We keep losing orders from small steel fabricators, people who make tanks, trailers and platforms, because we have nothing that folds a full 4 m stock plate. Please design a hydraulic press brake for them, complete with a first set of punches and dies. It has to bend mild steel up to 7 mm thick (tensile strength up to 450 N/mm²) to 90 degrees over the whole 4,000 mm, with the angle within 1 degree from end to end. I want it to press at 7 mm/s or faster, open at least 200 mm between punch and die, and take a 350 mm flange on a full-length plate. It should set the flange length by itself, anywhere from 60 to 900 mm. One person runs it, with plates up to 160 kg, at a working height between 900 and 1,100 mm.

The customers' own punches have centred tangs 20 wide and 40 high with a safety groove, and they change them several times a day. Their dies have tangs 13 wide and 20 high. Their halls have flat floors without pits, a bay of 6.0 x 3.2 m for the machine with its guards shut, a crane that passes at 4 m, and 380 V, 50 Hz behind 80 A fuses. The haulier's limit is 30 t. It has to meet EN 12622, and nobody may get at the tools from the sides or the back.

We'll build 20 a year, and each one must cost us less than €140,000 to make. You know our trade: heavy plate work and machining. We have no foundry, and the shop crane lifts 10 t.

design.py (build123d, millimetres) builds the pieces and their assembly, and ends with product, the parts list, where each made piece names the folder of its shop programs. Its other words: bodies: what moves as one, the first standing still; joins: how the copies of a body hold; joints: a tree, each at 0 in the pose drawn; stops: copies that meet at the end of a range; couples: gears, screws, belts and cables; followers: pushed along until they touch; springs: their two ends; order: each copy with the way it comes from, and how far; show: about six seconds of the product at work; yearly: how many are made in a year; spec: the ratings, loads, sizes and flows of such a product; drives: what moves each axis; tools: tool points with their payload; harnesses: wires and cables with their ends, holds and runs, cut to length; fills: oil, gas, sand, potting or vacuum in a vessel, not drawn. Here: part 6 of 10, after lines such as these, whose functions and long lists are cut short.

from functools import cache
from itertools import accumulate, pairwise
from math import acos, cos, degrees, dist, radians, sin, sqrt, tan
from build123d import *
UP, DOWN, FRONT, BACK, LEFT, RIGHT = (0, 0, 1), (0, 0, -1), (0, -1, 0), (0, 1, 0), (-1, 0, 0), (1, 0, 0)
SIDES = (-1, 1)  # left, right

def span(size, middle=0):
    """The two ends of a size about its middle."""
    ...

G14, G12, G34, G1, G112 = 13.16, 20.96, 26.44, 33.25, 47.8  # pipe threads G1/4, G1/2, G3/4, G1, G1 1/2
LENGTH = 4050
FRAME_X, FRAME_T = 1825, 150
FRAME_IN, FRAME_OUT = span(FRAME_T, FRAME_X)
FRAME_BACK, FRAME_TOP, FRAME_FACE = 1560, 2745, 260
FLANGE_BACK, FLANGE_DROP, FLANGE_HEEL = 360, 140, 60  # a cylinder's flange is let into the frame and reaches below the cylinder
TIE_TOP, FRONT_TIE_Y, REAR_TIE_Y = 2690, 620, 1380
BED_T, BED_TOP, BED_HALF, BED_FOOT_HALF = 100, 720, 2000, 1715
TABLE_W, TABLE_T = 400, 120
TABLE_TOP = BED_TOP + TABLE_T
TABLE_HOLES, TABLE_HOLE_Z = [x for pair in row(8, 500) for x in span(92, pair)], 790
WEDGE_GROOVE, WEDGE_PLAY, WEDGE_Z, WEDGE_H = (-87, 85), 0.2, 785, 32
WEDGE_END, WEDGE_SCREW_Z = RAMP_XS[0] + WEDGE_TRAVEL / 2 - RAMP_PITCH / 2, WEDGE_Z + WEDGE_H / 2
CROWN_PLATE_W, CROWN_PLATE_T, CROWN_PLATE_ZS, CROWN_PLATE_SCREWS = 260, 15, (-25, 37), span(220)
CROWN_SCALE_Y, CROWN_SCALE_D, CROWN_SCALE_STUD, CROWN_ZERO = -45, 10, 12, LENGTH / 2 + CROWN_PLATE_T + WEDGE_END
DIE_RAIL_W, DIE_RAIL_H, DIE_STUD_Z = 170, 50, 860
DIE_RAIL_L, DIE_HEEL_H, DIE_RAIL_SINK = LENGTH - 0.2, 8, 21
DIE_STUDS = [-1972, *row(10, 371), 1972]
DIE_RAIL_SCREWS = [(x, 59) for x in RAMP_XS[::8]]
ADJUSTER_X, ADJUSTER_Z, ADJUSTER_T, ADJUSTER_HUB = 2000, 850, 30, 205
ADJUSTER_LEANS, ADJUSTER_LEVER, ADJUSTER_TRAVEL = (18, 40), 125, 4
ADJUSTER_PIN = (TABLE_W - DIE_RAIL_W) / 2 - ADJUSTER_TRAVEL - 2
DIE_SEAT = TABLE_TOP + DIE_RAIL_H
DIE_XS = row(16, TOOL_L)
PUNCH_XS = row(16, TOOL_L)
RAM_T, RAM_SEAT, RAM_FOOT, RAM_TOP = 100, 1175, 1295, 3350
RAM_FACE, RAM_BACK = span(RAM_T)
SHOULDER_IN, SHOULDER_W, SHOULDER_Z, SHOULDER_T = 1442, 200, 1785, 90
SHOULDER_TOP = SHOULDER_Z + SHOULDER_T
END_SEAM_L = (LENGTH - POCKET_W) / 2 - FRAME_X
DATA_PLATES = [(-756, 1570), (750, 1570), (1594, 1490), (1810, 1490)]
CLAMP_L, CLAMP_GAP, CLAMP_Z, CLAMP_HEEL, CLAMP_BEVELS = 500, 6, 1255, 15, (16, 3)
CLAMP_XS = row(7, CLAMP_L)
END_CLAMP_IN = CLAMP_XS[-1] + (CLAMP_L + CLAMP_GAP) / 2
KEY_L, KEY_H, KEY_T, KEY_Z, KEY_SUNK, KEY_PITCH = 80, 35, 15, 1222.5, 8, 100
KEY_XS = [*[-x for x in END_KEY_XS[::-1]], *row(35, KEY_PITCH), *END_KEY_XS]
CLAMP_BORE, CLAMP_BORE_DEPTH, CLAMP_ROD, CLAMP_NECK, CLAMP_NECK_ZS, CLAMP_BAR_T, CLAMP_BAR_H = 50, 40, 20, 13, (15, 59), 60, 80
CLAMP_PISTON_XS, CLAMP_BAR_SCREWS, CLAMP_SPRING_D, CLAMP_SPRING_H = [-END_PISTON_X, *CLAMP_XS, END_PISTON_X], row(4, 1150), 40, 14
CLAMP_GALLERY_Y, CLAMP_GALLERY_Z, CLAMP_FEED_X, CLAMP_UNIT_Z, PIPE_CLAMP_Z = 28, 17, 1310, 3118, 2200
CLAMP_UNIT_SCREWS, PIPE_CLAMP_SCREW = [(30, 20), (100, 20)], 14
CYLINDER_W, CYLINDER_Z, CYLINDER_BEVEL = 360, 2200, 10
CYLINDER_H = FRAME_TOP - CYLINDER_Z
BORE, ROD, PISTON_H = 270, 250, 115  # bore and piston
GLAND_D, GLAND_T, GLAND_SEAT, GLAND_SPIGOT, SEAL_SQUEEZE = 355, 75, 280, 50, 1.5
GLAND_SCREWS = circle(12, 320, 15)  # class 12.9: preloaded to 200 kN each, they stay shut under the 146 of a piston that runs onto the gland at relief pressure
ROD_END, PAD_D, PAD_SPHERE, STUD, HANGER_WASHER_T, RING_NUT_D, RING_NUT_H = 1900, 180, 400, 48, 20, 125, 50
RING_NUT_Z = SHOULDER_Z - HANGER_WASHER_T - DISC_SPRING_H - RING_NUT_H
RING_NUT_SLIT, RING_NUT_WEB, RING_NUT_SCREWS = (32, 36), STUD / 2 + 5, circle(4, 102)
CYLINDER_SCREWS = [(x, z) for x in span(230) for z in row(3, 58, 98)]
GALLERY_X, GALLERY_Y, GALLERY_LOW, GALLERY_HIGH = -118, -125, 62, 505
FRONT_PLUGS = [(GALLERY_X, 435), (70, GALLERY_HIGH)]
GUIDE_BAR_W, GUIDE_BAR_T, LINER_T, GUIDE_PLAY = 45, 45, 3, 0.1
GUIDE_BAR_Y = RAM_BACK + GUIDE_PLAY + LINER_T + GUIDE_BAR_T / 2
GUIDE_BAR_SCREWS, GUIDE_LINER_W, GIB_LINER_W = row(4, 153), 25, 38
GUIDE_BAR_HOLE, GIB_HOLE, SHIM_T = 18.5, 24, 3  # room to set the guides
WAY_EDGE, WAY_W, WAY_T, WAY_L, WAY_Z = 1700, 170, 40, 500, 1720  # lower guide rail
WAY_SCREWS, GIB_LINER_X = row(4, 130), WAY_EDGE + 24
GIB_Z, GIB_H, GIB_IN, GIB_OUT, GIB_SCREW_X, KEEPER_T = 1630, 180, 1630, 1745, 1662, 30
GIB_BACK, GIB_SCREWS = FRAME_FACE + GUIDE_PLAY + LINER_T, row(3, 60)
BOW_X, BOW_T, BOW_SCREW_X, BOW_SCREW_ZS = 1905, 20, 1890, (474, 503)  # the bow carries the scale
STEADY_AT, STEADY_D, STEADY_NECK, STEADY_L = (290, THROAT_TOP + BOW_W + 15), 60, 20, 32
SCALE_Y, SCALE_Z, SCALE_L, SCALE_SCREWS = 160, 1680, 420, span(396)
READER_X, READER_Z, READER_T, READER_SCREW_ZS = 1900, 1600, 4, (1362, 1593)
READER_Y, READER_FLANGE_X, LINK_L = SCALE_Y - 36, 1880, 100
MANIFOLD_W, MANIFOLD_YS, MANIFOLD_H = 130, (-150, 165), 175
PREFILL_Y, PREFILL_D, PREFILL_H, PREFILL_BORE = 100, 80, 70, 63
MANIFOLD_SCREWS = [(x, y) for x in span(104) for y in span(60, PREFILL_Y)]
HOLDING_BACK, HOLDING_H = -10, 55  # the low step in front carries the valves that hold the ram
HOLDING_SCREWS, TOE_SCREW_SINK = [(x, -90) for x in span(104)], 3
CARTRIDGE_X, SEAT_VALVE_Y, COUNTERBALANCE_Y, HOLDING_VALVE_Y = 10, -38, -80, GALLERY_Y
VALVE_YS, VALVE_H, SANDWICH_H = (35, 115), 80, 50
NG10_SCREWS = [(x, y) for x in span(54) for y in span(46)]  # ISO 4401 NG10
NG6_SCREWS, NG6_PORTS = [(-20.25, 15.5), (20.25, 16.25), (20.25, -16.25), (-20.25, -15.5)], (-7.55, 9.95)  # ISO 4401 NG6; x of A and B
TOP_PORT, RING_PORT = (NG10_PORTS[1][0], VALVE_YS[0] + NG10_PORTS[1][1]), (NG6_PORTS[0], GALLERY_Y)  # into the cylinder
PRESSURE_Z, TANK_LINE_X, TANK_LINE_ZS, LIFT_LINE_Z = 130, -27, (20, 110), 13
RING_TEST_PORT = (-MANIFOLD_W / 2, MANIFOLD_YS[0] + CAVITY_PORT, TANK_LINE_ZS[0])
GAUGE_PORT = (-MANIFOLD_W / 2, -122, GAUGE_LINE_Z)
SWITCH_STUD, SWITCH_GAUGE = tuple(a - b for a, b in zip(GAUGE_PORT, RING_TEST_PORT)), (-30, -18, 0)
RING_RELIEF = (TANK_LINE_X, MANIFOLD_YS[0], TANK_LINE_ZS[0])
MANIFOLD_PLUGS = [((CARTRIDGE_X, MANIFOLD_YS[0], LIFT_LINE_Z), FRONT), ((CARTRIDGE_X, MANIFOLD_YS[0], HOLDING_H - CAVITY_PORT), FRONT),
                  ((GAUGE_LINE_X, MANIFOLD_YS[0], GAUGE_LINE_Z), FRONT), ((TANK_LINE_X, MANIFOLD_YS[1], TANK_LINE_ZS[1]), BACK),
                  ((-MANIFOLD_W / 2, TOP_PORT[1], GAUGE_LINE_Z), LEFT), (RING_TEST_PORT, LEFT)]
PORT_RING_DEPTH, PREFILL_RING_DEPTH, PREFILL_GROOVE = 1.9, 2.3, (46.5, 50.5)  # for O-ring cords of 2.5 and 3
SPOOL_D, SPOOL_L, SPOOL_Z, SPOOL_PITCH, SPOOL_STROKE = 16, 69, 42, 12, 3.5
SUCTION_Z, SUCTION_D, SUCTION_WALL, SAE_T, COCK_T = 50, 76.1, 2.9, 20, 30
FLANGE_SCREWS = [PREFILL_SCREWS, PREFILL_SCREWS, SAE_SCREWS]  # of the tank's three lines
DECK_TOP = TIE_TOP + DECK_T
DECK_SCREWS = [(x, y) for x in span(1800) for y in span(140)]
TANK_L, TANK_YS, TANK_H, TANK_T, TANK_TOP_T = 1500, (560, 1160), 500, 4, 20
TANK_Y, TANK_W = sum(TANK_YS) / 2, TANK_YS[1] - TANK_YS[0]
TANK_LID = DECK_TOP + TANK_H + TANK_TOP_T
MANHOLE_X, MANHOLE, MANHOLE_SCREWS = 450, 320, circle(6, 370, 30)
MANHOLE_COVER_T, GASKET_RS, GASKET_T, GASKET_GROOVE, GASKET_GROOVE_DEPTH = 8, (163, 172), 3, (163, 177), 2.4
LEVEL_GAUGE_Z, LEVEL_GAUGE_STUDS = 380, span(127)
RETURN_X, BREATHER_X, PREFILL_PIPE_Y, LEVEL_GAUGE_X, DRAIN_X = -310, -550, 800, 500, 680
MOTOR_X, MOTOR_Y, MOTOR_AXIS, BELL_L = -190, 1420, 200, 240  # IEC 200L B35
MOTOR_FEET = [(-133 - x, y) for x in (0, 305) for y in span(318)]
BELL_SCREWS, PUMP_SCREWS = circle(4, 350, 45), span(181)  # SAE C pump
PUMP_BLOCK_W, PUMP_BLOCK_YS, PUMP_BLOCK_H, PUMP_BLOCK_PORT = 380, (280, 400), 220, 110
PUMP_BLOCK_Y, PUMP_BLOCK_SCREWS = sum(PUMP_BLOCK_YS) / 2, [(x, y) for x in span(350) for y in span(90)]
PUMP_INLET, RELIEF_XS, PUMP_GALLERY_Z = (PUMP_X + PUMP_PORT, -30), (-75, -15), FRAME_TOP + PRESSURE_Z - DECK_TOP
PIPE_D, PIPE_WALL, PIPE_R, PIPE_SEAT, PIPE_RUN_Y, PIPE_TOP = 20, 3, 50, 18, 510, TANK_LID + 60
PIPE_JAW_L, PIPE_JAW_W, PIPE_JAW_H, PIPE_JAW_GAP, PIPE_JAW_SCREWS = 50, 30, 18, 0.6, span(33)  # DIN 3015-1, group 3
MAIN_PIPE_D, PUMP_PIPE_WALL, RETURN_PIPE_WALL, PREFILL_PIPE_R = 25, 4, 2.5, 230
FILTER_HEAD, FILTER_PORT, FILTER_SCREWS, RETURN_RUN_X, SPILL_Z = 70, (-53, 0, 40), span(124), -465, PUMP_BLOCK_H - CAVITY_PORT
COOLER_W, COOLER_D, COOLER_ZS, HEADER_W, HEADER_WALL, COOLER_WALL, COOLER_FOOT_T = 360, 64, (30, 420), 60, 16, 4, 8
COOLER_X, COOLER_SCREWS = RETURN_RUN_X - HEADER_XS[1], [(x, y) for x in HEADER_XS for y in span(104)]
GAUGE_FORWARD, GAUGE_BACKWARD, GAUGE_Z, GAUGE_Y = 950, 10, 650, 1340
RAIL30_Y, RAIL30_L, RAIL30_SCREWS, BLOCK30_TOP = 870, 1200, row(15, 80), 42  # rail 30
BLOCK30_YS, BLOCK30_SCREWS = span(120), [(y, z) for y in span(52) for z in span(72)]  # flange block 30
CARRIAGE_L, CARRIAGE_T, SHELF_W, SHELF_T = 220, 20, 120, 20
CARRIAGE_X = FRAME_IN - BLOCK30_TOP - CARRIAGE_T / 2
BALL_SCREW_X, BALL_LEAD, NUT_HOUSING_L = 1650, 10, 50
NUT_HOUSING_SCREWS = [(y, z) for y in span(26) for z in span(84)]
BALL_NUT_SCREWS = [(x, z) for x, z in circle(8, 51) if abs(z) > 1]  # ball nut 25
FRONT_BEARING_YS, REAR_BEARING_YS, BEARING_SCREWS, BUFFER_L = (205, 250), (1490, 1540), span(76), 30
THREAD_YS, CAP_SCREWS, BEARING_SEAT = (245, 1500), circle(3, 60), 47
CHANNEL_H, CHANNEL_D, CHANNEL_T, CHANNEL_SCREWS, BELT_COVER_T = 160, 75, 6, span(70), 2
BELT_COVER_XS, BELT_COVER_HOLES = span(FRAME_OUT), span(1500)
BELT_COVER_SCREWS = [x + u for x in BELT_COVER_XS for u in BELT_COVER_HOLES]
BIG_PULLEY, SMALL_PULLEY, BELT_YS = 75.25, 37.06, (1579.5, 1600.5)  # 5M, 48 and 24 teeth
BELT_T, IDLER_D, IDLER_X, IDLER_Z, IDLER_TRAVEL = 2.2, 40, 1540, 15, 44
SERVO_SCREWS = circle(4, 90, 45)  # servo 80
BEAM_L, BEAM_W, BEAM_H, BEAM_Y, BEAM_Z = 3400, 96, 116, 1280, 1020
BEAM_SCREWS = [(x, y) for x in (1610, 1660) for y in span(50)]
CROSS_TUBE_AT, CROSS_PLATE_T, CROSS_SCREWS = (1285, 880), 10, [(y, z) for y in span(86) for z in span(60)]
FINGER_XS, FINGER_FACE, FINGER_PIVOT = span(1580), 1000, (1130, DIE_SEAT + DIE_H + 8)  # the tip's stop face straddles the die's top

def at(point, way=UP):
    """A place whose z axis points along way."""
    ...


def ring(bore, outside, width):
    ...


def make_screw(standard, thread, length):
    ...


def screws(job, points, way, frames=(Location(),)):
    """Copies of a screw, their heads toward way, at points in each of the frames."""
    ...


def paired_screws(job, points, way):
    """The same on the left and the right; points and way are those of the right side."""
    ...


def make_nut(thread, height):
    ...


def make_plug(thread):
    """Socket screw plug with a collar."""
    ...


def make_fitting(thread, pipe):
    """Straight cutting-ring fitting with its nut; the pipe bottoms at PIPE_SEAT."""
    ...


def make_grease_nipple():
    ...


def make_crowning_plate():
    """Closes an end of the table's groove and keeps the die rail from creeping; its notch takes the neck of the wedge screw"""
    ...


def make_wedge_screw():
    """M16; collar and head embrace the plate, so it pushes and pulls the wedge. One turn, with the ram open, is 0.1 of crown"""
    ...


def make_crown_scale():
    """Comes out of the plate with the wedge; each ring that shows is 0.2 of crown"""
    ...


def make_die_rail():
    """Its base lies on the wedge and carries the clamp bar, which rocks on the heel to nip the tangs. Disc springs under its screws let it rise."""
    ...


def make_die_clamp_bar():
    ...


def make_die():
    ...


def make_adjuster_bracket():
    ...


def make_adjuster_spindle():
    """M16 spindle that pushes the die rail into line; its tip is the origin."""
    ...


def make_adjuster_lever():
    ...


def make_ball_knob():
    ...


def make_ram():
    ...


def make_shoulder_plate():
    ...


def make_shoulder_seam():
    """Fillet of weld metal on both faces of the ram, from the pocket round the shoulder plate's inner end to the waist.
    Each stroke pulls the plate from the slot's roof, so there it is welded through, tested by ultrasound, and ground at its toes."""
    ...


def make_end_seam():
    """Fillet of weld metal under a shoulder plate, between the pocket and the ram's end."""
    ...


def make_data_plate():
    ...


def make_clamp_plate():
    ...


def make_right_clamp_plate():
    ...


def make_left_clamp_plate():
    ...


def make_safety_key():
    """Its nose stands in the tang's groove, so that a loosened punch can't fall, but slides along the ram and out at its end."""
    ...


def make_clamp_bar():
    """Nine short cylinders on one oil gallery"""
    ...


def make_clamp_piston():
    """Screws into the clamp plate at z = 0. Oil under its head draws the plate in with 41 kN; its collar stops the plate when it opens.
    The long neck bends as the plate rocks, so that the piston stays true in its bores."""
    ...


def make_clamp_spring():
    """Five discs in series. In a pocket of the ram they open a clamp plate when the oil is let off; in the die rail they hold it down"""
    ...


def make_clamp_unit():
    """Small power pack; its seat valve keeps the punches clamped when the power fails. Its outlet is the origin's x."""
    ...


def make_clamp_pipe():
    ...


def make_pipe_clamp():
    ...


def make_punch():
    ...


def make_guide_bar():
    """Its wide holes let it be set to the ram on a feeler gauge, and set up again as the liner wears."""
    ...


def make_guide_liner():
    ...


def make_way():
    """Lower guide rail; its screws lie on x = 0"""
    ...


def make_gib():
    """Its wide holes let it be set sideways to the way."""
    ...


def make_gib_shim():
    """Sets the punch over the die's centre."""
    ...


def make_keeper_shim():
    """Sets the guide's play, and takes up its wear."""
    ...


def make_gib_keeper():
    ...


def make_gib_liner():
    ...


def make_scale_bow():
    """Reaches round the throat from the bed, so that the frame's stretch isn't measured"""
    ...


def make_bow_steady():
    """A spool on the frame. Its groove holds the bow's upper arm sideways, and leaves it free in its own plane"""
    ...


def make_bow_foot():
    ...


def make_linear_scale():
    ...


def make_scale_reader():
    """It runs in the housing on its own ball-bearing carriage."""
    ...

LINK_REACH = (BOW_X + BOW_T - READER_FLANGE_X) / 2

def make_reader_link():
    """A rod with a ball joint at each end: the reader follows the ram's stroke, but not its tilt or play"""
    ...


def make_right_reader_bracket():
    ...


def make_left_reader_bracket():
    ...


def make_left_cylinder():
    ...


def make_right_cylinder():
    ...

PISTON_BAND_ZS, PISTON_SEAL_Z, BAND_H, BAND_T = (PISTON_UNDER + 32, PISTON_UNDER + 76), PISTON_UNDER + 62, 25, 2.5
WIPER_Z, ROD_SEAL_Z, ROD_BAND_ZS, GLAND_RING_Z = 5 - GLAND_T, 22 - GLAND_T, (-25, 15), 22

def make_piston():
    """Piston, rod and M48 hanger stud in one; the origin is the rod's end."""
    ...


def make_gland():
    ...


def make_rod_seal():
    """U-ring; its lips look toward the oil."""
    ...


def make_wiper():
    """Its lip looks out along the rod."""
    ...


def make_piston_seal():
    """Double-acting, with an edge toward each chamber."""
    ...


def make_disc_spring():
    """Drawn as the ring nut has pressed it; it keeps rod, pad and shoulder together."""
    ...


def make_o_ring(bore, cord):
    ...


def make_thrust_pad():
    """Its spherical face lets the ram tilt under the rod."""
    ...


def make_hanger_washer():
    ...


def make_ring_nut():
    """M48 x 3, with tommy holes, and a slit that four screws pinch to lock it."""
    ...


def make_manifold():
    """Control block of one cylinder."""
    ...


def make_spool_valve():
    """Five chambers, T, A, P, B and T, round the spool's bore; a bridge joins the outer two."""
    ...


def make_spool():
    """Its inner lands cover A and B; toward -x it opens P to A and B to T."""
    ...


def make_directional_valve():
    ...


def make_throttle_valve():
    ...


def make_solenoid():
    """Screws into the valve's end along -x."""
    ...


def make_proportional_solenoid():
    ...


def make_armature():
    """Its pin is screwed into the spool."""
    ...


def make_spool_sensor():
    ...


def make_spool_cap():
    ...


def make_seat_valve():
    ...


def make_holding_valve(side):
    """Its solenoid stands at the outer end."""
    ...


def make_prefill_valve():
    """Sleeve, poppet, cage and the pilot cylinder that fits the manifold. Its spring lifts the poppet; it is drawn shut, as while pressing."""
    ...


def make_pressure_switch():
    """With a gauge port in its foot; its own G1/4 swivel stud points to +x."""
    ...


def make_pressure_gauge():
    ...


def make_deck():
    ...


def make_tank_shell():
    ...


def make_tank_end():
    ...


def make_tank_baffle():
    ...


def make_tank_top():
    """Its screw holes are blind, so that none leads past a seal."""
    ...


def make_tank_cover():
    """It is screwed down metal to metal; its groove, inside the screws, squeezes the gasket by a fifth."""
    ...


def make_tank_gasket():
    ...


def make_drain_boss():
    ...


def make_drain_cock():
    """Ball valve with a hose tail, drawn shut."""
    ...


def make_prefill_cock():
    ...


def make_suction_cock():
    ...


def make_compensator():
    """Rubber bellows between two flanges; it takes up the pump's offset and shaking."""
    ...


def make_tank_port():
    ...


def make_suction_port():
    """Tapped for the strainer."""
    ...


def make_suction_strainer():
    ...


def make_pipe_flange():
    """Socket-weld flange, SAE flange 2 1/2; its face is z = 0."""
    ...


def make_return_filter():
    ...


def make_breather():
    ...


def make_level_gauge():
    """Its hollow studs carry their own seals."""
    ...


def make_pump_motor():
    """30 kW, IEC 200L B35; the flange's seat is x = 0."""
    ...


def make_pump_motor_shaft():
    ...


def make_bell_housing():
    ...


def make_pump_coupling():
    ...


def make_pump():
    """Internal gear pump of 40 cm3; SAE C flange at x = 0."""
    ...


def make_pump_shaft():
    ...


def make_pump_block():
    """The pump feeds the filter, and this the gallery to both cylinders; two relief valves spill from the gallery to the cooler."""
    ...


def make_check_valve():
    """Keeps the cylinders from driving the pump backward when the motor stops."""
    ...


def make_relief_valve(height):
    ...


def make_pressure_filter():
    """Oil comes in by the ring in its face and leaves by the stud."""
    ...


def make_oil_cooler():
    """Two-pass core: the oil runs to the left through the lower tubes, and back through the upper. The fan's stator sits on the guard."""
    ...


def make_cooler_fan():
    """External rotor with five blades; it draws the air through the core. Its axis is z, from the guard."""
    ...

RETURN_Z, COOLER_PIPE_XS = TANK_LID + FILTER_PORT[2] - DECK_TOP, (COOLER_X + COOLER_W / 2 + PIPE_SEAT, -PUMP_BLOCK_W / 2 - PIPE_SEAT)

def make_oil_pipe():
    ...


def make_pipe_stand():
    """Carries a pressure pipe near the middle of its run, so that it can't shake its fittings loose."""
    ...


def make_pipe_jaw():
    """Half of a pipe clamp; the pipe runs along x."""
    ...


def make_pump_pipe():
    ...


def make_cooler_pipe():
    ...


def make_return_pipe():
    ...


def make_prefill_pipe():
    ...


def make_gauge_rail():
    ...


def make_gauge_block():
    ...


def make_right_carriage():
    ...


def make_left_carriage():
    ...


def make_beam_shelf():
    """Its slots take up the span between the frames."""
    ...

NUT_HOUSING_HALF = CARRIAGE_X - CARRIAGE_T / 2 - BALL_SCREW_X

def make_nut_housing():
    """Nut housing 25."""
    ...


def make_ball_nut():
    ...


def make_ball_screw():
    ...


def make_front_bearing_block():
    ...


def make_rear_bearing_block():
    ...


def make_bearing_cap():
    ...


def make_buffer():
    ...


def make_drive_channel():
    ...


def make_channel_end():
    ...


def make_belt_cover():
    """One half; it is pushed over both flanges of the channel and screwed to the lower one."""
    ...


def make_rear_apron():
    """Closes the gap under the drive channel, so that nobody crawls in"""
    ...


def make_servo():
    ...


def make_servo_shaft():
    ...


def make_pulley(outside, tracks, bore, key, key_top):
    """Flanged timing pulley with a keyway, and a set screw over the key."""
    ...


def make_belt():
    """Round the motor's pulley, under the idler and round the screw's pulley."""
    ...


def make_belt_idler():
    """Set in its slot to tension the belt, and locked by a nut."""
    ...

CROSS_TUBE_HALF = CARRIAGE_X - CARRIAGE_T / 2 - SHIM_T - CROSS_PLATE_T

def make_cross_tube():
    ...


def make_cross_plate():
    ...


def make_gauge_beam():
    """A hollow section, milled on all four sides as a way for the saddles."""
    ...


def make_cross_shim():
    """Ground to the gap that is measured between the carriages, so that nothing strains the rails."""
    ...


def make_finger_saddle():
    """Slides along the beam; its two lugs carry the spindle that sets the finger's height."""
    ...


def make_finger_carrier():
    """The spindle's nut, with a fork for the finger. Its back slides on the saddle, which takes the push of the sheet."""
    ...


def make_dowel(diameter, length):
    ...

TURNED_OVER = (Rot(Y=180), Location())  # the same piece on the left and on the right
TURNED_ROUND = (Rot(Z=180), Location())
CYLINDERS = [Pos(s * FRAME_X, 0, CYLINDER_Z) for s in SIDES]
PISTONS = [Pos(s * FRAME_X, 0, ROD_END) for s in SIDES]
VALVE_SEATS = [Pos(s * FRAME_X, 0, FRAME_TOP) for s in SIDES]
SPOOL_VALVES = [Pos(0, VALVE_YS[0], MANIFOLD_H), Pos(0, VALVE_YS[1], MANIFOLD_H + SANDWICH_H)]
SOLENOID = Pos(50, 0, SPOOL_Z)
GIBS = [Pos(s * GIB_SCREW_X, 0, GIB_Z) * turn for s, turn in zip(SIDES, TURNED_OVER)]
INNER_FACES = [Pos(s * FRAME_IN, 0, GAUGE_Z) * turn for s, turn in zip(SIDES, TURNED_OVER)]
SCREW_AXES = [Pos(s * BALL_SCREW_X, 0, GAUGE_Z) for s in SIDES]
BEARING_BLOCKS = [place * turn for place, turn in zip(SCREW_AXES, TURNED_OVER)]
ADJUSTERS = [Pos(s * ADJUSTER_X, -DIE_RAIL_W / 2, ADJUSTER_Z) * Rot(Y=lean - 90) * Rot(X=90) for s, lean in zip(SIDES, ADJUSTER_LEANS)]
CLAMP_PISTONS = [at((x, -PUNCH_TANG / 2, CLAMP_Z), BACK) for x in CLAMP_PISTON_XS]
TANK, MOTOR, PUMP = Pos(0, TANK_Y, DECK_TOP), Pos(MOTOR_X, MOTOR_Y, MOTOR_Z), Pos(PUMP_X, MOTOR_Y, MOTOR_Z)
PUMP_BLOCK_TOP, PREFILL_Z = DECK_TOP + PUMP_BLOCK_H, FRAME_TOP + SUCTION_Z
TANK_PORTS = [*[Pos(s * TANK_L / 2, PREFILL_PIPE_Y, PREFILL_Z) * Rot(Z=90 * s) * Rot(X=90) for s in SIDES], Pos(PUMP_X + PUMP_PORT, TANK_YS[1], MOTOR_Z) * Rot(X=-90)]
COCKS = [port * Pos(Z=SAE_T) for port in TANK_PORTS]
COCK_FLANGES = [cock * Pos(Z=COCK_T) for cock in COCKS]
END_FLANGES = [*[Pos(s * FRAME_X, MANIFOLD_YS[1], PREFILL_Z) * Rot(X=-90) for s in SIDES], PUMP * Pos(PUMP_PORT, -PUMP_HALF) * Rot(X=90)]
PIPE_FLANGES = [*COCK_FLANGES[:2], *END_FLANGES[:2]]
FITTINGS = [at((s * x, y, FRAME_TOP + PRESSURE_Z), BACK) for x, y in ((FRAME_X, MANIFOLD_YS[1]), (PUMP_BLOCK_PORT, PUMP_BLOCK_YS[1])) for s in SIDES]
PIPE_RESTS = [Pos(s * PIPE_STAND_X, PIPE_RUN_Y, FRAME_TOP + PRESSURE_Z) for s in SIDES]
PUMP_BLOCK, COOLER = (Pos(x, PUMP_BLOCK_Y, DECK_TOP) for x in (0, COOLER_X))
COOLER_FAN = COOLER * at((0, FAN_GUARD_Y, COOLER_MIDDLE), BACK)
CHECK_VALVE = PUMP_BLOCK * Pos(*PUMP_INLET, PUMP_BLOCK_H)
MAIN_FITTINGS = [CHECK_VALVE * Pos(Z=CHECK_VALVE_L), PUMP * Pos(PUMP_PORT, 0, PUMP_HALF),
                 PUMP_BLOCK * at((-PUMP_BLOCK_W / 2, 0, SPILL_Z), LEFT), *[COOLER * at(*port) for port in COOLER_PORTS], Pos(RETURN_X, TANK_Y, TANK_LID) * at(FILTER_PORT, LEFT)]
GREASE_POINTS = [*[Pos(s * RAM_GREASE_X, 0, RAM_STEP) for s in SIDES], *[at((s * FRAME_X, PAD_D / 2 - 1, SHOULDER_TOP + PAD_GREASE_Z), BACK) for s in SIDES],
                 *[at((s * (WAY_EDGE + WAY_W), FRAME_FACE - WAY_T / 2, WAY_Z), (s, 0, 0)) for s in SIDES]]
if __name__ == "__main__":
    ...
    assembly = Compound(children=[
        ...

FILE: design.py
        *[Pos(x, 0, WEDGE_SCREW_Z) * make_crowning_plate() for x in span(LENGTH + CROWN_PLATE_T)],  # Crowning plate
        *paired_screws("Crowning plate screw", [(LENGTH / 2 + CROWN_PLATE_T, y, WEDGE_SCREW_Z) for y in CROWN_PLATE_SCREWS], RIGHT),  # Cap screw M12x35
        at((-LENGTH / 2, 0, WEDGE_SCREW_Z), LEFT) * make_wedge_screw(),  # Wedge screw-1
        at((WEDGE_END, CROWN_SCALE_Y, WEDGE_SCREW_Z), LEFT) * make_crown_scale(),  # Crown scale-1
        Pos(Z=WEDGE_Z) * make_die_rail(),  # Die rail-1
        *[at((x, y, DIE_SEAT - DIE_RAIL_SINK), DOWN) * make_clamp_spring() for x, y in DIE_RAIL_SCREWS],  # Clamp spring
        *screws("Die rail screw", [(x, y, DIE_SEAT - DIE_RAIL_SINK) for x, y in DIE_RAIL_SCREWS], UP),  # Die rail screw
        Pos(Z=TABLE_TOP) * make_die_clamp_bar(),  # Die clamp bar-1
        *[at((x, -DIE_RAIL_W / 2 - 22, DIE_STUD_Z), FRONT) * make_screw("ROD", 16, 140) for x in DIE_STUDS],  # Die stud
        *[at((x, -DIE_RAIL_W / 2, DIE_STUD_Z), FRONT) * make_nut(16, 14.8) for x in DIE_STUDS],  # Die nut
        *[Pos(x, 0, DIE_SEAT) * make_die() for x in DIE_XS],  # Die
        *[Pos(s * ADJUSTER_X, -TABLE_W / 2, ADJUSTER_Z) * make_adjuster_bracket() for s in SIDES],  # Adjuster bracket
        *paired_screws("Adjuster screw", [(ADJUSTER_X, -TABLE_W / 2 - ADJUSTER_T, TABLE_HOLE_Z)], FRONT),  # Cap screw M16x50
        *[place * make_adjuster_spindle() for place in ADJUSTERS],  # Adjuster spindle
        *[place * at((-9, 0, ADJUSTER_PIN), RIGHT) * make_dowel(4.08, 18) for place in ADJUSTERS],  # Adjuster pin
        *[place * at((0, 0, ADJUSTER_HUB), RIGHT) * make_adjuster_lever() for place in ADJUSTERS],  # Adjuster lever
        *[place * at((ADJUSTER_LEVER + 2, 0, ADJUSTER_HUB), RIGHT) * make_ball_knob() for place in ADJUSTERS],  # Ball knob

        Location() * make_ram(),  # Ram-1
        *[Pos(s * FRAME_X, 0, SHOULDER_Z) * turn * make_shoulder_plate() for s, turn in zip(SIDES, TURNED_ROUND)],  # Shoulder plate
        *[Pos(s * FRAME_X, 0, SHOULDER_Z) * turn * make_shoulder_seam() for s, turn in zip(SIDES, TURNED_ROUND)],  # Shoulder seam
        *[Pos(x, 0, SHOULDER_Z) * turn * make_end_seam() for x in span(LENGTH - END_SEAM_L) for turn in TURNED_ROUND],  # End seam
        *[Pos(x, RAM_FACE, z) * make_data_plate() for x, z in DATA_PLATES],  # Data plate
        *[Pos(x, 0, RAM_SEAT) * make_clamp_plate() for x in CLAMP_XS],  # Clamp plate
        Pos(-END_CLAMP_IN, 0, RAM_SEAT) * make_left_clamp_plate(),  # Left clamp plate-1
        Pos(END_CLAMP_IN, 0, RAM_SEAT) * make_right_clamp_plate(),  # Right clamp plate-1
        *[Pos(x, RAM_FACE + KEY_SUNK, KEY_Z) * make_safety_key() for x in KEY_XS],  # Safety key
        *screws("Key screw", [(x, RAM_FACE, KEY_Z) for x in KEY_XS], FRONT),  # Cap screw M5x16
        Pos(0, RAM_BACK, CLAMP_Z) * make_clamp_bar(),  # Clamp bar-1
        *screws("Clamp bar screw", [(x, RAM_BACK + CLAMP_BAR_T, CLAMP_Z - 10) for x in CLAMP_BAR_SCREWS], BACK),  # Cap screw M10x80
        *[at((s * LENGTH / 2, RAM_BACK + CLAMP_GALLERY_Y, CLAMP_Z + CLAMP_GALLERY_Z), (s, 0, 0)) * make_plug(G12) for s in SIDES],  # Gallery plug
        *[place * make_clamp_piston() for place in CLAMP_PISTONS],  # Clamp piston
        *[place * Pos(Z=69.6) * make_o_ring(16, 2.4) for place in CLAMP_PISTONS],  # Clamp rod ring
        *[place * Pos(Z=104) * make_o_ring(45, 3) for place in CLAMP_PISTONS],  # Clamp piston ring
        *[place * make_clamp_spring() for place in CLAMP_PISTONS],  # Clamp spring
        Pos(CLAMP_FEED_X, RAM_BACK, CLAMP_UNIT_Z) * make_clamp_unit(),  # Clamp unit-1
        *screws("Clamp unit screw", [(CLAMP_FEED_X + x, RAM_BACK + 120, CLAMP_UNIT_Z + z) for x, z in CLAMP_UNIT_SCREWS], BACK),  # Clamp unit screw
        *[at((CLAMP_FEED_X, RAM_BACK + CLAMP_GALLERY_Y, z), way) * make_fitting(G14, 10) for z, way in ((CLAMP_Z + CLAMP_BAR_H / 2, UP), (CLAMP_UNIT_Z, DOWN))],  # Clamp fitting
        Pos(CLAMP_FEED_X, RAM_BACK + CLAMP_GALLERY_Y, CLAMP_Z + CLAMP_BAR_H / 2 + PIPE_SEAT) * make_clamp_pipe(),  # Clamp pipe-1
        Pos(CLAMP_FEED_X, RAM_BACK, PIPE_CLAMP_Z) * make_pipe_clamp(),  # Pipe clamp-1
        *screws("Pipe clamp screw", [(CLAMP_FEED_X + PIPE_CLAMP_SCREW, RAM_BACK + 40, PIPE_CLAMP_Z)], BACK),  # Cap screw M6x50
        *[Pos(x, 0, RAM_SEAT) * make_punch() for x in PUNCH_XS],  # Punch

        *[Pos(s * FRAME_X, FRAME_FACE, WAY_Z) * turn * make_way() for s, turn in zip(SIDES, TURNED_OVER)],  # Way
        *paired_screws("Way screw", [(FRAME_X, FRAME_FACE - WAY_T + 17, WAY_Z + z) for z in WAY_SCREWS], FRONT),  # Cap screw M16x50
        *[place * make_gib() for place in GIBS],  # Gib
        *[place * Pos(Y=RAM_BACK) * make_gib_shim() for place in GIBS],  # Gib shim
        *[place * Pos(Y=GIB_BACK - SHIM_T) * make_keeper_shim() for place in GIBS],  # Keeper shim
        *[place * Pos(Y=GIB_BACK) * make_gib_keeper() for place in GIBS],  # Gib keeper
        *[place * Pos(GIB_LINER_X - GIB_SCREW_X, y) * turn * make_gib_liner() for y, turn in zip(span(WAY_T + 2 * GUIDE_PLAY + LINER_T, FRAME_FACE - WAY_T / 2), TURNED_ROUND[::-1]) for place in GIBS],  # Gib liner
        *[place * Pos(WAY_EDGE - GUIDE_PLAY - LINER_T / 2 - GIB_SCREW_X, FRAME_FACE - WAY_T / 2) * Rot(Z=-90) * make_gib_liner() for place in GIBS],  # Gib liner
        *paired_screws("Gib screw", [(GIB_SCREW_X, GIB_BACK + KEEPER_T, GIB_Z + z) for z in GIB_SCREWS], BACK),  # Gib screw
        *[place * Pos(-s * (CYLINDER_W + GUIDE_BAR_W) / 2, y, CYLINDER_H / 2) * make_guide_bar() for y in span(2 * GUIDE_BAR_Y) for s, place in zip(SIDES, CYLINDERS)],  # Guide bar
        *[place * Pos(-s * (CYLINDER_W / 2 + GUIDE_BAR_W - GUIDE_LINER_W / 2), y, CYLINDER_H / 2) * turn * make_guide_liner()
          for y, turn in zip(span(RAM_T + 2 * GUIDE_PLAY + LINER_T), TURNED_ROUND[::-1]) for s, place in zip(SIDES, CYLINDERS)],  # Guide liner
        *[place * make_grease_nipple() for place in GREASE_POINTS],  # Grease nipple
        *paired_screws("Guide bar screw", [(FRAME_X - CYLINDER_W / 2 - GUIDE_BAR_W, y, CYLINDER_Z + CYLINDER_H / 2 + z) for y in span(2 * GUIDE_BAR_Y) for z in GUIDE_BAR_SCREWS], LEFT),  # Guide bar screw
        *[Pos(X=s * (BOW_X + BOW_T / 2)) * make_scale_bow() for s in SIDES],  # Scale bow
        *[Pos(s * BOW_SCREW_X, BED_T / 2, sum(BOW_SCREW_ZS) / 2) * turn * make_bow_foot() for s, turn in zip(SIDES, TURNED_OVER)],  # Bow foot
        *[at((s * FRAME_OUT, *STEADY_AT), (s, 0, 0)) * make_bow_steady() for s in SIDES],  # Bow steady
        *paired_screws("Steady screw", [(FRAME_OUT + STEADY_L, *STEADY_AT)], RIGHT),  # Cap screw M10x50
        *[Pos(s * (BOW_X + BOW_T + 9), SCALE_Y, SCALE_Z) * make_linear_scale() for s in SIDES],  # Linear scale
        *paired_screws("Scale screw", [(BOW_X + BOW_T + 18, SCALE_Y, SCALE_Z + z) for z in SCALE_SCREWS], RIGHT),  # Scale screw
        *[Pos(s * (BOW_X + BOW_T + 9), SCALE_Y, READER_Z) * make_scale_reader() for s in SIDES],  # Scale reader
        Pos(X=-READER_X) * make_left_reader_bracket(),  # Left reader bracket-1
        Pos(X=READER_X) * make_right_reader_bracket(),  # Right reader bracket-1
        *paired_screws("Reader bracket screw", [(READER_X, RAM_BACK + READER_T, z) for z in READER_SCREW_ZS], BACK),  # Cap screw M12x25
        *[Pos(s * (READER_FLANGE_X + LINK_REACH), READER_Y, READER_Z) * turn * make_reader_link() for s, turn in zip(SIDES, TURNED_ROUND)],  # Reader link
        *paired_screws("Reader screw", [(READER_FLANGE_X - READER_T, READER_Y, READER_Z - LINK_L)], LEFT),  # Cap screw M4x16

        CYLINDERS[0] * make_left_cylinder(),  # Left cylinder-1
        CYLINDERS[1] * make_right_cylinder(),  # Right cylinder-1
        *screws("Cylinder screw", [(x, FLANGE_BACK, z) for x, z in CYLINDER_SCREWS], BACK, CYLINDERS),  # Cap screw M36x160
        *[place * at((x, 4 - CYLINDER_W / 2, z), FRONT) * make_plug(G12) for place in CYLINDERS for x, z in FRONT_PLUGS],  # Cylinder plug
        *[place * at((s * (CYLINDER_W / 2 - 4), GALLERY_Y, z), (s, 0, 0)) * make_plug(G12) for z in (GALLERY_HIGH, GALLERY_LOW) for s, place in zip(SIDES, CYLINDERS)],  # Cylinder plug
        *[place * Pos(GALLERY_X, GALLERY_Y, CYLINDER_H - 4) * make_plug(G12) for place in CYLINDERS],  # Cylinder plug
        *[place * make_gland() for place in CYLINDERS],  # Gland
        *screws("Gland screw", [(x, y, -GLAND_T) for x, y in GLAND_SCREWS], DOWN, CYLINDERS),  # Gland screw
        *[place * Pos(Z=WIPER_Z) * make_wiper() for place in CYLINDERS],  # Wiper
        *[place * Pos(Z=ROD_SEAL_Z) * make_rod_seal() for place in CYLINDERS],  # Rod seal
        *[place * Pos(Z=z) * ring(ROD + 0.06, ROD + 2 * BAND_T, BAND_H) for place in CYLINDERS for z in ROD_BAND_ZS],  # Rod band
        *[place * Pos(Z=GLAND_RING_Z + 3.25) * make_o_ring(272, 5) for place in CYLINDERS],  # Gland ring
        *[place * make_piston() for place in PISTONS],  # Piston
        *[place * Pos(Z=PISTON_SEAL_Z) * make_piston_seal() for place in PISTONS],  # Piston seal
        *[place * Pos(Z=z) * ring(BORE - 2 * BAND_T, BORE - 0.06, BAND_H) for place in PISTONS for z in PISTON_BAND_ZS],  # Piston band
        *[Pos(s * FRAME_X, 0, SHOULDER_TOP) * make_thrust_pad() for s in SIDES],  # Thrust pad
        *[Pos(s * FRAME_X, 0, SHOULDER_Z - HANGER_WASHER_T) * make_hanger_washer() for s in SIDES],  # Hanger washer
        *[Pos(s * FRAME_X, 0, RING_NUT_Z + RING_NUT_H) * make_disc_spring() for s in SIDES],  # Disc spring
        *[Pos(s * FRAME_X, 0, RING_NUT_Z) * make_ring_nut() for s in SIDES],  # Ring nut
        *paired_screws("Ring nut screw", [(FRAME_X + x, y, RING_NUT_Z) for x, y in RING_NUT_SCREWS], DOWN),  # Ring nut screw

        *[place * Pos(0, PREFILL_Y, -PREFILL_H) * make_prefill_valve() for place in VALVE_SEATS],  # Prefill valve
        *[place * make_manifold() for place in VALVE_SEATS],  # Manifold
        *screws("Manifold screw", [(x, y, MANIFOLD_H - 14) for x, y in MANIFOLD_SCREWS], UP, VALVE_SEATS),  # Manifold screw
        *[place * at(point, way) * make_plug(G14) for place in VALVE_SEATS for point, way in MANIFOLD_PLUGS],  # Manifold plug

        *[place * Pos(*port, PORT_RING_DEPTH / 2) * make_o_ring(13, 2.5) for place in VALVE_SEATS for port in (TOP_PORT, RING_PORT)],  # Port ring
        *[place * Pos(0, PREFILL_Y, PREFILL_RING_DEPTH / 2) * make_o_ring(93, 3) for place in VALVE_SEATS],  # Prefill ring
        *screws("Manifold toe screw", [(x, y, HOLDING_H - TOE_SCREW_SINK) for x, y in HOLDING_SCREWS], UP, VALVE_SEATS),  # Cap screw M10x80
        *[place * SPOOL_VALVES[0] * make_spool_valve() for place in VALVE_SEATS],  # Proportional valve
        *[place * SPOOL_VALVES[0] * Pos(Z=SPOOL_Z) * make_spool() for place in VALVE_SEATS],  # Valve spool
        *[place * SPOOL_VALVES[1] * make_directional_valve() for place in VALVE_SEATS],  # Directional valve
        *[place * Pos(0, VALVE_YS[1], MANIFOLD_H) * make_throttle_valve() for place in VALVE_SEATS],  # Throttle valve
        *[place * SPOOL_VALVES[0] * SOLENOID * make_proportional_solenoid() for place in VALVE_SEATS],  # Proportional solenoid
        *[place * SPOOL_VALVES[0] * SOLENOID * make_armature() for place in VALVE_SEATS],  # Armature
        *[place * SPOOL_VALVES[1] * SOLENOID * make_solenoid() for place in VALVE_SEATS],  # Solenoid
        *[place * SPOOL_VALVES[0] * Pos(-50, 0, SPOOL_Z) * make_spool_sensor() for place in VALVE_SEATS],  # Spool sensor
        *[place * SPOOL_VALVES[1] * Pos(-50, 0, SPOOL_Z) * make_spool_cap() for place in VALVE_SEATS],  # Spool cap
        *screws("Valve screw", [(x, y, 30) for x, y in NG10_SCREWS], UP, [place * SPOOL_VALVES[0] for place in VALVE_SEATS]),  # Valve screw
        *screws("Stack screw", [(x, y, 30) for x, y in NG10_SCREWS], UP, [place * SPOOL_VALVES[1] for place in VALVE_SEATS]),  # Stack screw
        *[place * Pos(CARTRIDGE_X, SEAT_VALVE_Y, HOLDING_H) * make_seat_valve() for place in VALVE_SEATS],  # Seat valve
        *[place * Pos(CARTRIDGE_X, COUNTERBALANCE_Y, HOLDING_H) * make_relief_valve(55) for place in VALVE_SEATS],  # Counterbalance valve
        *[place * at(RING_RELIEF, FRONT) * make_relief_valve(18) for place in VALVE_SEATS],  # Ring relief valve
        VALVE_SEATS[0] * Pos(0, HOLDING_VALVE_Y, HOLDING_H) * make_holding_valve(-1),  # Left holding valve-1
        VALVE_SEATS[1] * Pos(0, HOLDING_VALVE_Y, HOLDING_H) * make_holding_valve(1),  # Right holding valve-1
        *screws("Holding valve screw", [(x, HOLDING_VALVE_Y + y, HOLDING_H + 42) for x, y in NG6_SCREWS], UP, VALVE_SEATS),  # Cap screw M5x50
        VALVE_SEATS[0] * at(GAUGE_PORT, LEFT) * make_plug(G14),  # Manifold plug-13
        VALVE_SEATS[1] * Pos(*RING_TEST_PORT) * make_pressure_switch(),  # Pressure switch-1
        VALVE_SEATS[1] * Pos(*RING_TEST_PORT) * Pos(*SWITCH_GAUGE) * Rot(X=90) * make_pressure_gauge(),  # Pressure gauge-1

        Pos(Z=TIE_TOP) * make_deck(),  # Deck-1
        *screws("Deck screw", [(x, y + v, DECK_TOP) for y in (FRONT_TIE_Y, REAR_TIE_Y) for x, v in DECK_SCREWS], UP),  # Cap screw M10x30
        TANK * make_tank_shell(),  # Tank shell-1
        *[TANK * Pos(X=x) * make_tank_end() for x in span(TANK_L - TANK_T)],  # Tank end
        TANK * make_tank_baffle(),  # Tank baffle-1
        TANK * Pos(Z=TANK_H) * make_tank_top(),  # Tank top-1
        *[place * make_tank_port() for place in TANK_PORTS[:2]],  # Tank port
        TANK_PORTS[2] * make_suction_port(),  # Suction port-1
        TANK_PORTS[2] * Pos(Z=-TANK_T) * make_suction_strainer(),  # Suction strainer-1
        at((DRAIN_X, TANK_YS[1], DECK_TOP + 35), BACK) * make_drain_boss(),  # Drain boss-1
        Pos(DRAIN_X, TANK_YS[1] + 16, DECK_TOP + 35) * Rot(X=-90) * Rot(Z=180) * make_drain_cock(),  # Drain cock-1
        Pos(MANHOLE_X, TANK_Y, TANK_LID + (GASKET_GROOVE_DEPTH - GASKET_T) / 2) * make_tank_gasket(),  # Tank gasket-1
        Pos(MANHOLE_X, TANK_Y, TANK_LID) * make_tank_cover(),  # Tank cover-1
        *screws("Manhole screw", [*[(MANHOLE_X + x, TANK_Y + y, TANK_LID + MANHOLE_COVER_T) for x, y in MANHOLE_SCREWS], *[(RETURN_X, TANK_Y + y, TANK_LID + 8) for y in FILTER_SCREWS]], UP),  # Manhole screw
        Pos(RETURN_X, TANK_Y, TANK_LID) * make_return_filter(),  # Return filter-1
        Pos(BREATHER_X, TANK_Y, TANK_LID) * make_breather(),  # Breather-1
        Pos(LEVEL_GAUGE_X, TANK_YS[1], DECK_TOP + LEVEL_GAUGE_Z) * make_level_gauge(),  # Level gauge-1
        *[at((LEVEL_GAUGE_X, TANK_YS[1] - TANK_T, DECK_TOP + LEVEL_GAUGE_Z + z), FRONT) * make_nut(10, 8.4) for z in LEVEL_GAUGE_STUDS],  # Nut M10
        MOTOR * make_pump_motor(),  # Pump motor-1
        MOTOR * make_pump_motor_shaft(),  # Pump motor shaft-1
        *screws("Motor screw", [(x, y, 25 - MOTOR_AXIS) for x, y in MOTOR_FEET], UP, [MOTOR]),  # Motor screw
        MOTOR * make_bell_housing(),  # Bell housing-1
        *screws("Bell screw", [(-16, y, z) for y, z in BELL_SCREWS], LEFT, [MOTOR]),  # Bell screw
        MOTOR * make_pump_coupling(),  # Pump coupling-1
        PUMP * make_pump(),  # Pump-1
        PUMP * make_pump_shaft(),  # Pump shaft-1
        *screws("Pump screw", [(20, y, 0) for y in PUMP_SCREWS], RIGHT, [PUMP]),  # Cap screw M16x50
        PUMP_BLOCK * make_pump_block(),  # Pump block-1
        PUMP_BLOCK * at((PUMP_BLOCK_W / 2, 0, PUMP_GALLERY_Z), RIGHT) * make_plug(G12),  # Gallery plug-3
        *screws("Pump block screw", [(x, PUMP_BLOCK_Y + y, PUMP_BLOCK_TOP - 14) for x, y in PUMP_BLOCK_SCREWS], UP),  # Pump block screw
        PUMP_BLOCK * Pos(RELIEF_XS[0], 0, PUMP_BLOCK_H) * make_relief_valve(55),  # Relief valve-1
        PUMP_BLOCK * Pos(RELIEF_XS[1], 0, PUMP_BLOCK_H) * make_seat_valve(),  # Pressure valve-1
        CHECK_VALVE * make_check_valve(),  # Check valve-1
        at((PUMP_BLOCK_PORT, PUMP_BLOCK_YS[0], DECK_TOP + PUMP_GALLERY_Z), FRONT) * make_pressure_filter(),  # Pressure filter-1
        *[place * make_fitting(G12, PIPE_D) for place in FITTINGS],  # Pipe fitting
        *[place * make_fitting(G34, MAIN_PIPE_D) for place in MAIN_FITTINGS],  # Main fitting
        *[Pos(s * PUMP_BLOCK_PORT, PIPE_RUN_Y, FRAME_TOP + PRESSURE_Z) * turn * make_oil_pipe() for s, turn in zip(SIDES, TURNED_OVER)],  # Oil pipe
        *[place * Pos(Z=-PIPE_JAW_H) * make_pipe_stand() for place in PIPE_RESTS],  # Pipe stand
        *[place * turn * make_pipe_jaw() for place in PIPE_RESTS for turn in TURNED_OVER],  # Pipe jaw
        *screws("Pipe clamp screw", [(0, y, PIPE_JAW_H) for y in PIPE_JAW_SCREWS], UP, PIPE_RESTS),  # Cap screw M6x50
        Pos(PUMP_INLET[0], 0, DECK_TOP) * make_pump_pipe(),  # Pump pipe-1
        PUMP_BLOCK * at((COOLER_PIPE_XS[0], 0, SPILL_Z), RIGHT) * make_cooler_pipe(),  # Cooler pipe-1
        COOLER * make_oil_cooler(),  # Oil cooler-1
        COOLER_FAN * make_cooler_fan(),  # Cooler fan-1
        *screws("Cooler screw", [(x, y, COOLER_FOOT_T) for x, y in COOLER_SCREWS], UP, [COOLER]),  # Cap screw M10x20
        Pos(Z=DECK_TOP) * make_return_pipe(),  # Return pipe-1
        *[Pos(s * FRAME_X, PREFILL_PIPE_Y, PREFILL_Z) * turn * make_prefill_pipe() for s, turn in zip(SIDES, TURNED_OVER)],  # Prefill pipe
        *[place * make_prefill_cock() for place in COCKS[:2]],  # Prefill cock
        COCKS[2] * Rot(Z=180) * make_suction_cock(),  # Suction cock-1
        COCK_FLANGES[2] * make_compensator(),  # Compensator-1
        *[place * make_pipe_flange() for place in PIPE_FLANGES],  # Pipe flange
        *[place * Pos(Z=1.3) * make_o_ring(69, 3.5) for place in PIPE_FLANGES],  # Flange ring
        *[screw for place, holes in zip(COCK_FLANGES, FLANGE_SCREWS) for screw in screws("Cock screw", [(x, y, SAE_T) for x, y in holes], UP, [place])],  # Cap screw M12x65
        *[screw for place, holes in zip(END_FLANGES, FLANGE_SCREWS) for screw in screws("Flange screw", [(x, y, SAE_T) for x, y in holes], UP, [place])],  # Cap screw M12x35

        *[place * Pos(Y=RAIL30_Y) * make_gauge_rail() for place in INNER_FACES],  # Gauge rail
        *screws("Rail screw", [(-14, RAIL30_Y + y, 0) for y in RAIL30_SCREWS], LEFT, INNER_FACES),  # Cap screw M8x30
        *[place * Pos(Y=GAUGE_Y + y) * make_gauge_block() for place in INNER_FACES for y in BLOCK30_YS],  # Gauge block
        Pos(-CARRIAGE_X, GAUGE_Y, GAUGE_Z) * make_left_carriage(),  # Left carriage-1
        Pos(CARRIAGE_X, GAUGE_Y, GAUGE_Z) * make_right_carriage(),  # Right carriage-1
        *paired_screws("Carriage screw", [(CARRIAGE_X + 1, GAUGE_Y + y + u, GAUGE_Z + z) for y in BLOCK30_YS for u, z in BLOCK30_SCREWS], LEFT),  # Cap screw M10x20
        *[Pos(s * (CARRIAGE_X + CARRIAGE_T / 2), BEAM_Y, BEAM_Z - BEAM_H / 2) * turn * make_beam_shelf() for s, turn in zip(SIDES, TURNED_ROUND)],  # Beam shelf
        *[place * Pos(Y=GAUGE_Y) * make_nut_housing() for place in SCREW_AXES],  # Nut housing
        *paired_screws("Nut housing screw", [(BALL_SCREW_X - NUT_HOUSING_HALF, GAUGE_Y + y, GAUGE_Z + z) for y, z in NUT_HOUSING_SCREWS], LEFT),  # Nut housing screw
        *[place * Pos(Y=GAUGE_Y + NUT_HOUSING_L / 2) * make_ball_nut() for place in SCREW_AXES],  # Ball nut
        *screws("Ball nut screw", [(x, GAUGE_Y + NUT_HOUSING_L / 2 + 12, z) for x, z in BALL_NUT_SCREWS], BACK, SCREW_AXES),  # Ball nut screw
        *[place * make_ball_screw() for place in SCREW_AXES],  # Ball screw
        *[place * make_front_bearing_block() for place in BEARING_BLOCKS],  # Front bearing block
        *[place * make_rear_bearing_block() for place in BEARING_BLOCKS],  # Rear bearing block
        *paired_screws("Bearing block screw", [(BALL_SCREW_X - 40, sum(ys) / 2, GAUGE_Z + z) for ys in (FRONT_BEARING_YS, REAR_BEARING_YS) for z in BEARING_SCREWS], LEFT),  # Bearing block screw
        *[place * at((0, THREAD_YS[0], 0), FRONT) * ring(20, 28.6, 14) for place in SCREW_AXES],  # Front bearing inner
        *[place * at((0, THREAD_YS[0], 0), FRONT) * ring(28.7, 47, 14) for place in SCREW_AXES],  # Front bearing outer
        *[place * at((0, THREAD_YS[1] + y, 0), BACK) * ring(20, 33, 14) for place in SCREW_AXES for y in (0, 14)],  # Thrust bearing inner
        *[place * at((0, THREAD_YS[1] + y, 0), BACK) * ring(33.1, 47, 14) for place in SCREW_AXES for y in (0, 14)],  # Thrust bearing outer
        *[place * at((0, THREAD_YS[1] + 28, 0), BACK) * ring(20, 32, 9.6) for place in SCREW_AXES],  # Bearing nut
        *[place * Pos(Y=REAR_BEARING_YS[1]) * Rot(X=-90) * make_bearing_cap() for place in BEARING_BLOCKS],  # Bearing cap
        *screws("Bearing cap screw", [(x, REAR_BEARING_YS[1] + 8, z) for x, z in CAP_SCREWS], BACK, BEARING_BLOCKS),  # Cap screw M5x16
        *[at((s * CARRIAGE_X, y, GAUGE_Z), way) * make_buffer() for y, way in ((FRONT_BEARING_YS[1], BACK), (REAR_BEARING_YS[0], FRONT)) for s in SIDES],  # Buffer
        Pos(0, FRAME_BACK, GAUGE_Z) * make_drive_channel(),  # Drive channel-1
        *[Pos(x, FRAME_BACK, GAUGE_Z) * make_channel_end() for x in span(2 * FRAME_OUT - CHANNEL_T)],  # Channel end
        Pos(0, FRAME_BACK, GAUGE_Z - CHANNEL_H / 2) * make_rear_apron(),  # Rear apron-1
        *paired_screws("Channel screw", [(FRAME_X, FRAME_BACK + CHANNEL_T, GAUGE_Z + z) for z in CHANNEL_SCREWS], BACK),  # Cap screw M12x25
        *[Pos(x, FRAME_BACK + CHANNEL_D, GAUGE_Z) * make_belt_cover() for x in BELT_COVER_XS],  # Belt cover
        *screws("Belt cover screw", [(x, FRAME_BACK + CHANNEL_D - 15, GAUGE_Z - CHANNEL_H / 2 - BELT_COVER_T) for x in BELT_COVER_SCREWS], DOWN),  # Belt cover screw
        Pos(0, FRAME_BACK, GAUGE_Z) * make_servo(),  # Servo-1
        Pos(0, FRAME_BACK, GAUGE_Z) * make_servo_shaft(),  # Servo shaft-1
        *screws("Servo screw", [(x, FRAME_BACK - 10, GAUGE_Z + z) for x, z in SERVO_SCREWS], FRONT),  # Cap screw M6x16
        Pos(0, sum(BELT_YS) / 2, GAUGE_Z) * make_pulley(SMALL_PULLEY, 2, 19, 6, 12.3),  # Motor pulley-1
        *[place * Pos(Y=y) * make_pulley(BIG_PULLEY, 1, 15, 5, 9.8) for place, y in zip(SCREW_AXES, BELT_YS)],  # Screw pulley
        *[Pos(x, y, GAUGE_Z + z) * make_screw("ISO4026", 4, 6) for x, y, z in ((-BALL_SCREW_X, BELT_YS[0], 15.5), (BALL_SCREW_X, BELT_YS[1], 15.5), (0, sum(BELT_YS) / 2, 18))],  # Pulley set screw
        *[Pos(0, y, GAUGE_Z) * turn * make_belt() for y, turn in zip(BELT_YS, TURNED_OVER)],  # Belt
        *[at((s * IDLER_X, FRAME_BACK + CHANNEL_T, GAUGE_Z + s * IDLER_Z), BACK) * make_belt_idler() for s in SIDES],  # Belt idler
        *[at((s * IDLER_X, FRAME_BACK, GAUGE_Z + s * IDLER_Z), FRONT) * make_nut(10, 8.4) for s in SIDES],  # Nut M10
        Pos(0, BEAM_Y, BEAM_Z) * make_gauge_beam(),  # Gauge beam-1
        *paired_screws("Beam screw", [(x, BEAM_Y + y, BEAM_Z - BEAM_H / 2 - SHELF_T) for x, y in BEAM_SCREWS], DOWN),  # Cap screw M8x30
        Pos(0, *CROSS_TUBE_AT) * make_cross_tube(),  # Cross tube-1
        *[Pos(x, *CROSS_TUBE_AT) * make_cross_plate() for x in span(2 * CROSS_TUBE_HALF + CROSS_PLATE_T)],  # Cross plate
        *[Pos(x, *CROSS_TUBE_AT) * make_cross_shim() for x in span(2 * CARRIAGE_X - CARRIAGE_T - SHIM_T)],  # Cross shim
        *paired_screws("Cross tube screw", [(CROSS_TUBE_HALF, CROSS_TUBE_AT[0] + y, CROSS_TUBE_AT[1] + z) for y, z in CROSS_SCREWS], LEFT),  # Cap screw M8x25
        *[Pos(x, BEAM_Y, BEAM_Z) * make_finger_saddle() for x in FINGER_XS],  # Finger saddle
        *[Pos(x, BEAM_Y, BEAM_Z) * make_finger_carrier() for x in FINGER_XS],  # Finger carrier
